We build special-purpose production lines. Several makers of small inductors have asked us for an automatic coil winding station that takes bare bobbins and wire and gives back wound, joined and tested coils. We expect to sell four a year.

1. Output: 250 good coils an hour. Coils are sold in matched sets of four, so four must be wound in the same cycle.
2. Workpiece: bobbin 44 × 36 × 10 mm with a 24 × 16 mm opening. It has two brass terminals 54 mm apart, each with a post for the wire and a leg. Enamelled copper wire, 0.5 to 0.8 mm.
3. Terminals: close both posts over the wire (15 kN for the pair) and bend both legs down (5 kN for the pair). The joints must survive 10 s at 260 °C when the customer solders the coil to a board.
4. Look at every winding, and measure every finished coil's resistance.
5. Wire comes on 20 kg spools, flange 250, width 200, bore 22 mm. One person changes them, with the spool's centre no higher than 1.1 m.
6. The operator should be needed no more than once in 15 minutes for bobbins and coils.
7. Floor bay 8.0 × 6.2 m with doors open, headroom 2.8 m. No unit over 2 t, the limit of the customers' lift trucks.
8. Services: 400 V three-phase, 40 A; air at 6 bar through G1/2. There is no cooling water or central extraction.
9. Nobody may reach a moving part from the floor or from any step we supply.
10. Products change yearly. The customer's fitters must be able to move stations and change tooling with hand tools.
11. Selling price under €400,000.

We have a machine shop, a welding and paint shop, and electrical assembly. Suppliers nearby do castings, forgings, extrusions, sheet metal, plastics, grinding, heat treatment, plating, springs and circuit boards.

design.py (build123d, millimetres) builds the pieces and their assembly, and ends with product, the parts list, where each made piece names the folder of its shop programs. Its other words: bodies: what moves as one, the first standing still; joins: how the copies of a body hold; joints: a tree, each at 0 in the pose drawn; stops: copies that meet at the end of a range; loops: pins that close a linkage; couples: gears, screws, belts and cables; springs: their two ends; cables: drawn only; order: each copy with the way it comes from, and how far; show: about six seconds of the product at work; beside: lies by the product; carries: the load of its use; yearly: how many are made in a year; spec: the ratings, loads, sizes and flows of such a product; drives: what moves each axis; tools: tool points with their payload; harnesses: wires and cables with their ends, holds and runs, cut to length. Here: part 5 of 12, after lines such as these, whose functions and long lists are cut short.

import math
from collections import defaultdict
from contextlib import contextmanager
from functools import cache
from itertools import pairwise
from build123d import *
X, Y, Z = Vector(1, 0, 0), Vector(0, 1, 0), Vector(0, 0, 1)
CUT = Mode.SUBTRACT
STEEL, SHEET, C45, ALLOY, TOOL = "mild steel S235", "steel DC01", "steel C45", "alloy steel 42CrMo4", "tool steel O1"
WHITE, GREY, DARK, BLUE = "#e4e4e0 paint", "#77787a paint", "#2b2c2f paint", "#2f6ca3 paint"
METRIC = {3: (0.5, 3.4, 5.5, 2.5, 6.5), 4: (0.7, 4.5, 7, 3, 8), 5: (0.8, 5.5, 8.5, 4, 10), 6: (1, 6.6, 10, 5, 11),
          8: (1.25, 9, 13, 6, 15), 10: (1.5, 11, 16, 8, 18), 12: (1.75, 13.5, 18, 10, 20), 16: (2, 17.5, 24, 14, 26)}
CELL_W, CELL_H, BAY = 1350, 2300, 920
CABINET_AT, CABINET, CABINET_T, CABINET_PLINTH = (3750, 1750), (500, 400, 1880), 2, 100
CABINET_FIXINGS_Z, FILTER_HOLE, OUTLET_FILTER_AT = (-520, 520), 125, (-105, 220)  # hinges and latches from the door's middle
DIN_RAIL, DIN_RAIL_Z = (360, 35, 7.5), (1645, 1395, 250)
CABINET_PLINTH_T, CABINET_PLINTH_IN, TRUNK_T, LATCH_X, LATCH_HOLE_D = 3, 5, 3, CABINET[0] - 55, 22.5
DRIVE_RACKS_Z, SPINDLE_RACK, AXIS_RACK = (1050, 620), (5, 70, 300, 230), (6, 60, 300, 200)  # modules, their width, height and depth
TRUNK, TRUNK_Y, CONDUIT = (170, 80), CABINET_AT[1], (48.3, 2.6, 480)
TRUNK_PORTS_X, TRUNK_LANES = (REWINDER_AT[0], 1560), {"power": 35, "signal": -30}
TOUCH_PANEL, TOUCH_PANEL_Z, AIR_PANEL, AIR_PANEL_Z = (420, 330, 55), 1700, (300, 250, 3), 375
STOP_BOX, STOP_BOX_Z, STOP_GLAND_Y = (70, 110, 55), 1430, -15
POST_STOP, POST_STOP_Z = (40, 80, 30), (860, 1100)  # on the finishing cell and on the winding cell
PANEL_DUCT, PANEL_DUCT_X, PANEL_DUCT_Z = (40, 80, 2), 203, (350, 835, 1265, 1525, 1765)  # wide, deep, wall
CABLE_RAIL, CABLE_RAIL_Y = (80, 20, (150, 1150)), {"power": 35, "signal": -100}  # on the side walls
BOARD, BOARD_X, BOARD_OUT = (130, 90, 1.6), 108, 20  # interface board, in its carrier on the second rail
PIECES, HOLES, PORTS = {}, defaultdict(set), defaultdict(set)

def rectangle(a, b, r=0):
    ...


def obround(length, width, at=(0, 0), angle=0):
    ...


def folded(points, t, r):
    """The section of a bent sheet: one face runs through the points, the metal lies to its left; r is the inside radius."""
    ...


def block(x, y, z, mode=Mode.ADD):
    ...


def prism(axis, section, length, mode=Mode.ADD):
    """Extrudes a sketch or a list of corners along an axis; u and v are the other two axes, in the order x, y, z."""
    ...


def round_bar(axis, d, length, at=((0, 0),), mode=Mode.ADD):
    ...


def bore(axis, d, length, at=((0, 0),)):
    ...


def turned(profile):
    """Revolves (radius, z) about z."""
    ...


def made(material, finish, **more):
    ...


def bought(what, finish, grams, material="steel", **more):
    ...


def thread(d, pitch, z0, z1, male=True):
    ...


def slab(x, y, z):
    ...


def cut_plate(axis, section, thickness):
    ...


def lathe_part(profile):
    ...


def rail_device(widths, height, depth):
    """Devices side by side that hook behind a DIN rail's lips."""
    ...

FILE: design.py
@bought("terminal row 10 mm2 with fuse, relay and earth terminals, with rail clip", "#9a9c9e plastic", 600, "PA6")
def make_terminals():
    return rail_device((30,) * 11, 55, 48)


@made("FR4", "green plastic")
def make_interface_board():
    """Drives the four unwind brakes from the controller's pulses, and feeds the test probes with a constant current."""
    return cut_plate("Z", rectangle(*BOARD[:2]), (0, BOARD[2]))

@bought("snap-in carrier for a circuit board 130 x 90, with rail clip", "#3f7d4e plastic", 110, "PA6")
def make_board_carrier():
    (w, h, t), (_, rail_w, rail_h) = BOARD, DIN_RAIL
    edge, face = h / 2 + 0.1, -BOARD_OUT - t
    half = [(-4, edge + 2), (face - 3, edge + 2), (face - 3, edge + 0.4), (face, edge - 0.7), (face, edge), (-BOARD_OUT, edge), (-BOARD_OUT, edge - 2), (-11, edge - 2)]
    with BuildPart() as p:
        prism("X", half + [(u, -v) for u, v in half[::-1]], w + 0.4)
        for side in (-1, 1):
            block((side * (w / 2 + 0.2), side * (w / 2 + 2)), (face, -4), 2 * edge + 4)
        block(w + 4, (-rail_h, 1 - rail_h), rail_w, CUT)
        block(w + 4, (-rail_h, 0), 28, CUT)
    return p.part


@bought("weld-on earth tab 6.3 x 0.8", "zinc steel", 2)
def make_earth_tab():
    with BuildPart() as p:
        prism("Y", [(-12, 0), (-4, 0), (0, 4.6), (8, 4.6), (8, 5.4), (-0.4, 5.4), (-4.4, 0.8), (-12, 0.8)], 6.3)
        block((-26, -6), 12, (0, 0.8))  # foot for two spot welds
    return p.part


@bought("slotted wiring duct 40x80 with cover, 4.7 m, cut and joined as a frame", "#7d8082 plastic", 2600, "PVC")
def make_panel_duct():
    (w, d, t), inner = PANEL_DUCT, 2 * PANEL_DUCT_X - PANEL_DUCT[0]
    height = (PANEL_DUCT_Z[0] - w / 2, PANEL_DUCT_Z[-1] + w / 2)
    rows = [(0, 0, z) for z in PANEL_DUCT_Z]
    with BuildPart() as p:
        for grow, mode in ((0, Mode.ADD), (t, CUT)):
            with GridLocations(2 * PANEL_DUCT_X, 0, 2, 1):
                block(w - 2 * grow, (grow - d, -grow), height, mode)
            with Locations(*rows):
                block(2 * PANEL_DUCT_X, (grow - d, -grow), w - 2 * grow, mode)
        with Locations(*rows), GridLocations(25, 0, inner // 25, 1):
            block(8, (6 - d, -14), w, CUT)
    return p.part


@made(SHEET, WHITE)
def make_cable_rail():
    w, deep, height = CABLE_RAIL
    return cut_plate("Z", folded([(0, -w / 2), (deep, -w / 2), (deep, w / 2), (0, w / 2)], CABINET_T, CABINET_T), height)


def drive_rack(count, width, height, depth):
    with BuildPart() as p:
        block(count * width, (-4, 0), height + 40)
        with GridLocations(width, 0, count, 1):
            block(width - 2, (-depth, -4), height)
    return p.part


@bought("servo drive rack 400 V: supply and 4 x 2 kW, safe torque off", "#3d4650 plastic", 16000, "aluminium")
def make_spindle_drives():
    return drive_rack(*SPINDLE_RACK)


@bought("servo drive rack 400 V: 5 x 750 W and welding inverter, safe torque off", "#3d4650 plastic", 14000, "aluminium")
def make_axis_drives():
    return drive_rack(*AXIS_RACK)


def filter_grille(deep):
    with BuildPart() as p:
        prism("X", rectangle(150, 150, 6), (-8, 0))
        block((0, deep), FILTER_HOLE - 0.4, FILTER_HOLE - 0.4)
        prism("Y", [(CABINET_T, -63), (CABINET_T + 6, -62.3), (CABINET_T + 6, 62.3), (CABINET_T, 63)], 20)  # barbs
        with Locations(*[(-8, 0, z) for z in range(-54, 55, 12)]):
            block(8, 124, 6, CUT)
    return p.part


@bought("filter fan 125, 230 V 19 W, snap-in", "#8d8f90 plastic", 700, "ABS")
def make_filter_fan():
    return filter_grille(60)


@bought("outlet filter 125 with mat, IP54, snap-in", "#8d8f90 plastic", 160, "ABS")
def make_outlet_filter():
    return filter_grille(22)


@bought("lockable main switch 3-pole 400 V 40 A, 22 mm mount", "#b3261e plastic", 90, "PA6", threads=thread(22, 1.5, -CABINET_T, -14))
def make_main_switch_handle():
    with BuildPart() as p:
        turned([(0, -14), (11, -14), (11, 0), (30, 0), (30, 12), (0, 12)])
        block(56, 14, (12, 32))
    return p.part


@bought("main switch body 3-pole 400 V 40 A", "#55585c plastic", 220, "PA6", threads=thread(22, 1.5, 0, -14, False))
def make_main_switch():
    with BuildPart() as p:
        block(60, 70, (-70, 0))
        bore("Z", 22, (-14, 0))
    return p.part


@made("galvanised steel DX51D", "zinc steel")
def make_floor_trunk():
    w, h = TRUNK
    with BuildPart() as p:
        prism("X", folded([(w / 2, 0), (w / 2, h), (-w / 2, h), (-w / 2, 0)], TRUNK_T, TRUNK_T), (0, CABINET_AT[0] - CABINET[0] / 2 - CELL_W + CABINET_PLINTH_IN))
        for x in TRUNK_PORTS_X:  # for the leads of rewinder, chiller and extractor
            prism("Y", obround(80, 36, (x - CELL_W, 24)), (-w / 2, 0), CUT)
    return p.part


@bought("touch panel 17 inch, 24 V 40 W", "#37383b paint", 6500, "aluminium")
def make_touch_panel():
    w, h, d = TOUCH_PANEL
    with BuildPart() as p:
        prism("X", rectangle((30, 30 + w), h, 6), (0, d))
        block((0, 6), (-20, 40), 200)
        block((d - 2, d), (70, w - 10), h - 70, CUT)
    return p.part


@bought("touch screen glass 17 inch", "#b9bcbe plastic", 400, "glass")
def make_touch_screen():
    w, h, d = TOUCH_PANEL
    return slab((d - 2, d - 0.5), (71.5, w - 11.5), h - 73)


@bought("emergency stop button 40, 22 mm mount, 2 NC", "#c0281e plastic", 45, "PA6", threads=thread(22, 1.5, 0, -12))
def make_stop_button():
    return lathe_part([(0, -12), (11, -12), (11, 0), (15, 0), (15, 8), (10, 8), (10, 16), (20, 16), (20, 28, 6), (0, 28)])


@bought("button box for one 22 mm device, with cable gland", "#8e2a3c plastic", 180, "PC")
def make_stop_box():
    w, h, d = STOP_BOX
    with BuildPart() as p:
        prism("Y", rectangle(w, h, 6), (-d, 0))
        round_bar("Z", 15, (-h / 2 - 12, -h / 2), [(0, STOP_GLAND_Y)])
        prism("Y", rectangle(w - 6, h - 6, 3), (8 - d, -8), CUT)
        bore("Z", 6, (-h, 0), [(0, STOP_GLAND_Y)])
    return p.part


@bought("emergency stop button in a slim housing for profiles, 2 NC", "#c0281e plastic", 110, "PA6")
def make_post_stop_button():
    w, h, d = POST_STOP
    with BuildPart() as p:
        prism("Z", rectangle(w, (w / 2 - h, w / 2), 4), (0, d))
        turned([(0, d), (10, d), (10, d + 10), (w / 2, d + 10), (w / 2, d + 22, 6), (0, d + 22)])
    return p.part


@made(SHEET, WHITE)
def make_air_panel():
    w, h, t = AIR_PANEL
    return cut_plate("X", rectangle((20 - w, 20), h, 5), (0, t))


@bought("air service unit G1/2: lockable dump valve, filter, regulator 6 bar, gauge, soft start", "#a5a8aa paint", 1300, "aluminium",
        threads=[{"male": False, "d": 20.96, "pitch": 1.814, "from": [32, 90, 0], "to": [32, 75, 0]}])
def make_air_unit():
    with BuildPart() as p:
        block((0, 64), 180, 56)
        round_bar("Z", 44, (-120, -28), [(32, -45)])
        round_bar("Z", 46, (28, 80), [(32, 0), (32, 58)])
        round_bar("X", 50, (64, 88))
        bore("Y", 20.96, (75, 90), [(32, 0)])  # G1/2 port
    return p.part


# ---------------------------------------------------------------- layout: places, screws, joints and the order of assembly

AT = defaultdict(list)  # piece: the place of each copy
BODIES, ORDER = {"frame": []}, []
JOINS, JOINTS, STOPS, LOOPS, COUPLES, DRIVES, CORDS, TOOLS, MATES, SPRINGS = ([] for _ in range(10))
frames, steps, bodies = [Location()], [ORDER], ["frame"]


def numbers(v):
    return tuple(round(c, 6) + 0.0 for c in v)


def spot(p, frame=None):
    """A point of the unit in hand, in the machine's frame."""
    return numbers(((frame or frames[-1]) * Pos(*p)).position)


def heading(way, frame=None):
    frame = frame or frames[-1]
    return numbers(((frame * Pos(*way)).position - frame.position).normalized())


def aim(at, z, x=None):
    """The place at which a piece's z (and x) point these ways."""
    x = x if x is not None else (X if abs(Vector(z).X) < 0.5 else Y)
    return Plane(Vector(*at), x_dir=x, z_dir=z).location


def place_of(copy):
    name, _, number = copy.rpartition("-")
    return AT[name][int(number) - 1]


def copy_of(what, place, body=None):
    name = getattr(what, "piece", what)
    AT[name].append(frames[-1] * (place if isinstance(place, Location) else Pos(*place)))
    copy = f"{name}-{len(AT[name])}"
    BODIES.setdefault(body or bodies[-1], []).append(copy)
    return copy


def step(copies, way, travel=None, aside=None, seat=None, **more):
    """The copies come from way; aside is a second move, where something stands over their way out, and seat a short last move into a slot."""
    if way and steps[-1]:
        moves = [numbers(Vector(heading(move)) * move.length) for move in (seat, way.normalized() * (travel or 100), aside) if move]
        more |= {"path": moves} if len(moves) > 1 else {"from": heading(way), "travel": travel or 100}
    steps[-1].append({"put": copies, **more})


def put(what, place=(0, 0, 0), way=Z, travel=None, body=None, aside=None, **joins):
    """One copy, brought in from way; weld=, press=, glue= and so on name the copies that it is joined to."""
    copy = copy_of(what, place, body)
    step([copy], way, travel, aside)
    for kind, others in joins.items():
        JOINS.extend([copy, other, kind] for other in ([others] if isinstance(others, str) else others))
    return copy


def put_pair(fixed, moving, body, place=(0, 0, 0), way=Z, travel=None, out=0):
    """A bought unit: its fixed part, and its moving part on another body, out along its z."""
    place = place if isinstance(place, Location) else Pos(*place)
    pair = [copy_of(fixed, place), copy_of(moving, place * Pos(0, 0, out), body)]
    step(pair, way, travel)
    return pair


@contextmanager
def at(place):
    frames.append(frames[-1] * (place if isinstance(place, Location) else Pos(*place)))
    yield
    frames.pop()


@contextmanager
def unit(name, place=(0, 0, 0), way=Z, travel=None, aside=None):
    """A sub-assembly that is built aside and then brought in from way."""
    steps.append([])
    with at(place):
        yield
    inner = steps.pop()
    steps[-1].append({"group": name, "steps": inner})
    step(["@" + name], way, travel, aside)


@contextmanager
def on(body):
    bodies.append(body)
    yield
    bodies.pop()


def joint(name, kind, point, axis, limits=None, **more):
    """A joint on the body in hand; the body that it moves has its name."""
    JOINTS.append({"name": name, "type": kind, "on": bodies[-1], "moves": name, "at": spot(point), "axis": heading(axis),
                   **({"range": list(limits)} if limits else {}), **more})
    return name


def drive(name, by, rated, peak, speed, brake=False, **more):
    DRIVES.append({"joint": name, "by": by, "rated": rated, "peak": peak, "speed": speed, "brake": brake, **more})


def loop(a, b, point, axis):
    LOOPS.append({"between": [a, b], "at": spot(point), "axis": heading(axis)})


def hole(copy, kind, d, point, way, depth, pitch=0):
    """Notes a hole, in its piece's coordinates."""
    back = place_of(copy).inverse() * frames[-1]
    start = tuple(round(c, 3) + 0.0 for c in spot(point, back))
    HOLES[copy.rpartition("-")[0]].add((kind, d, start, heading(way, back), round(depth, 2), pitch))


def tap(copy, d, point, way, engaged, pitch=None, kind="tap"):
    """A tapped hole; its kind is "stud" where a made piece screws into it."""
    pitch = pitch or METRIC[d][0]
    hole(copy, kind, d, point, way, math.ceil(engaged + 1.5 * pitch), pitch)
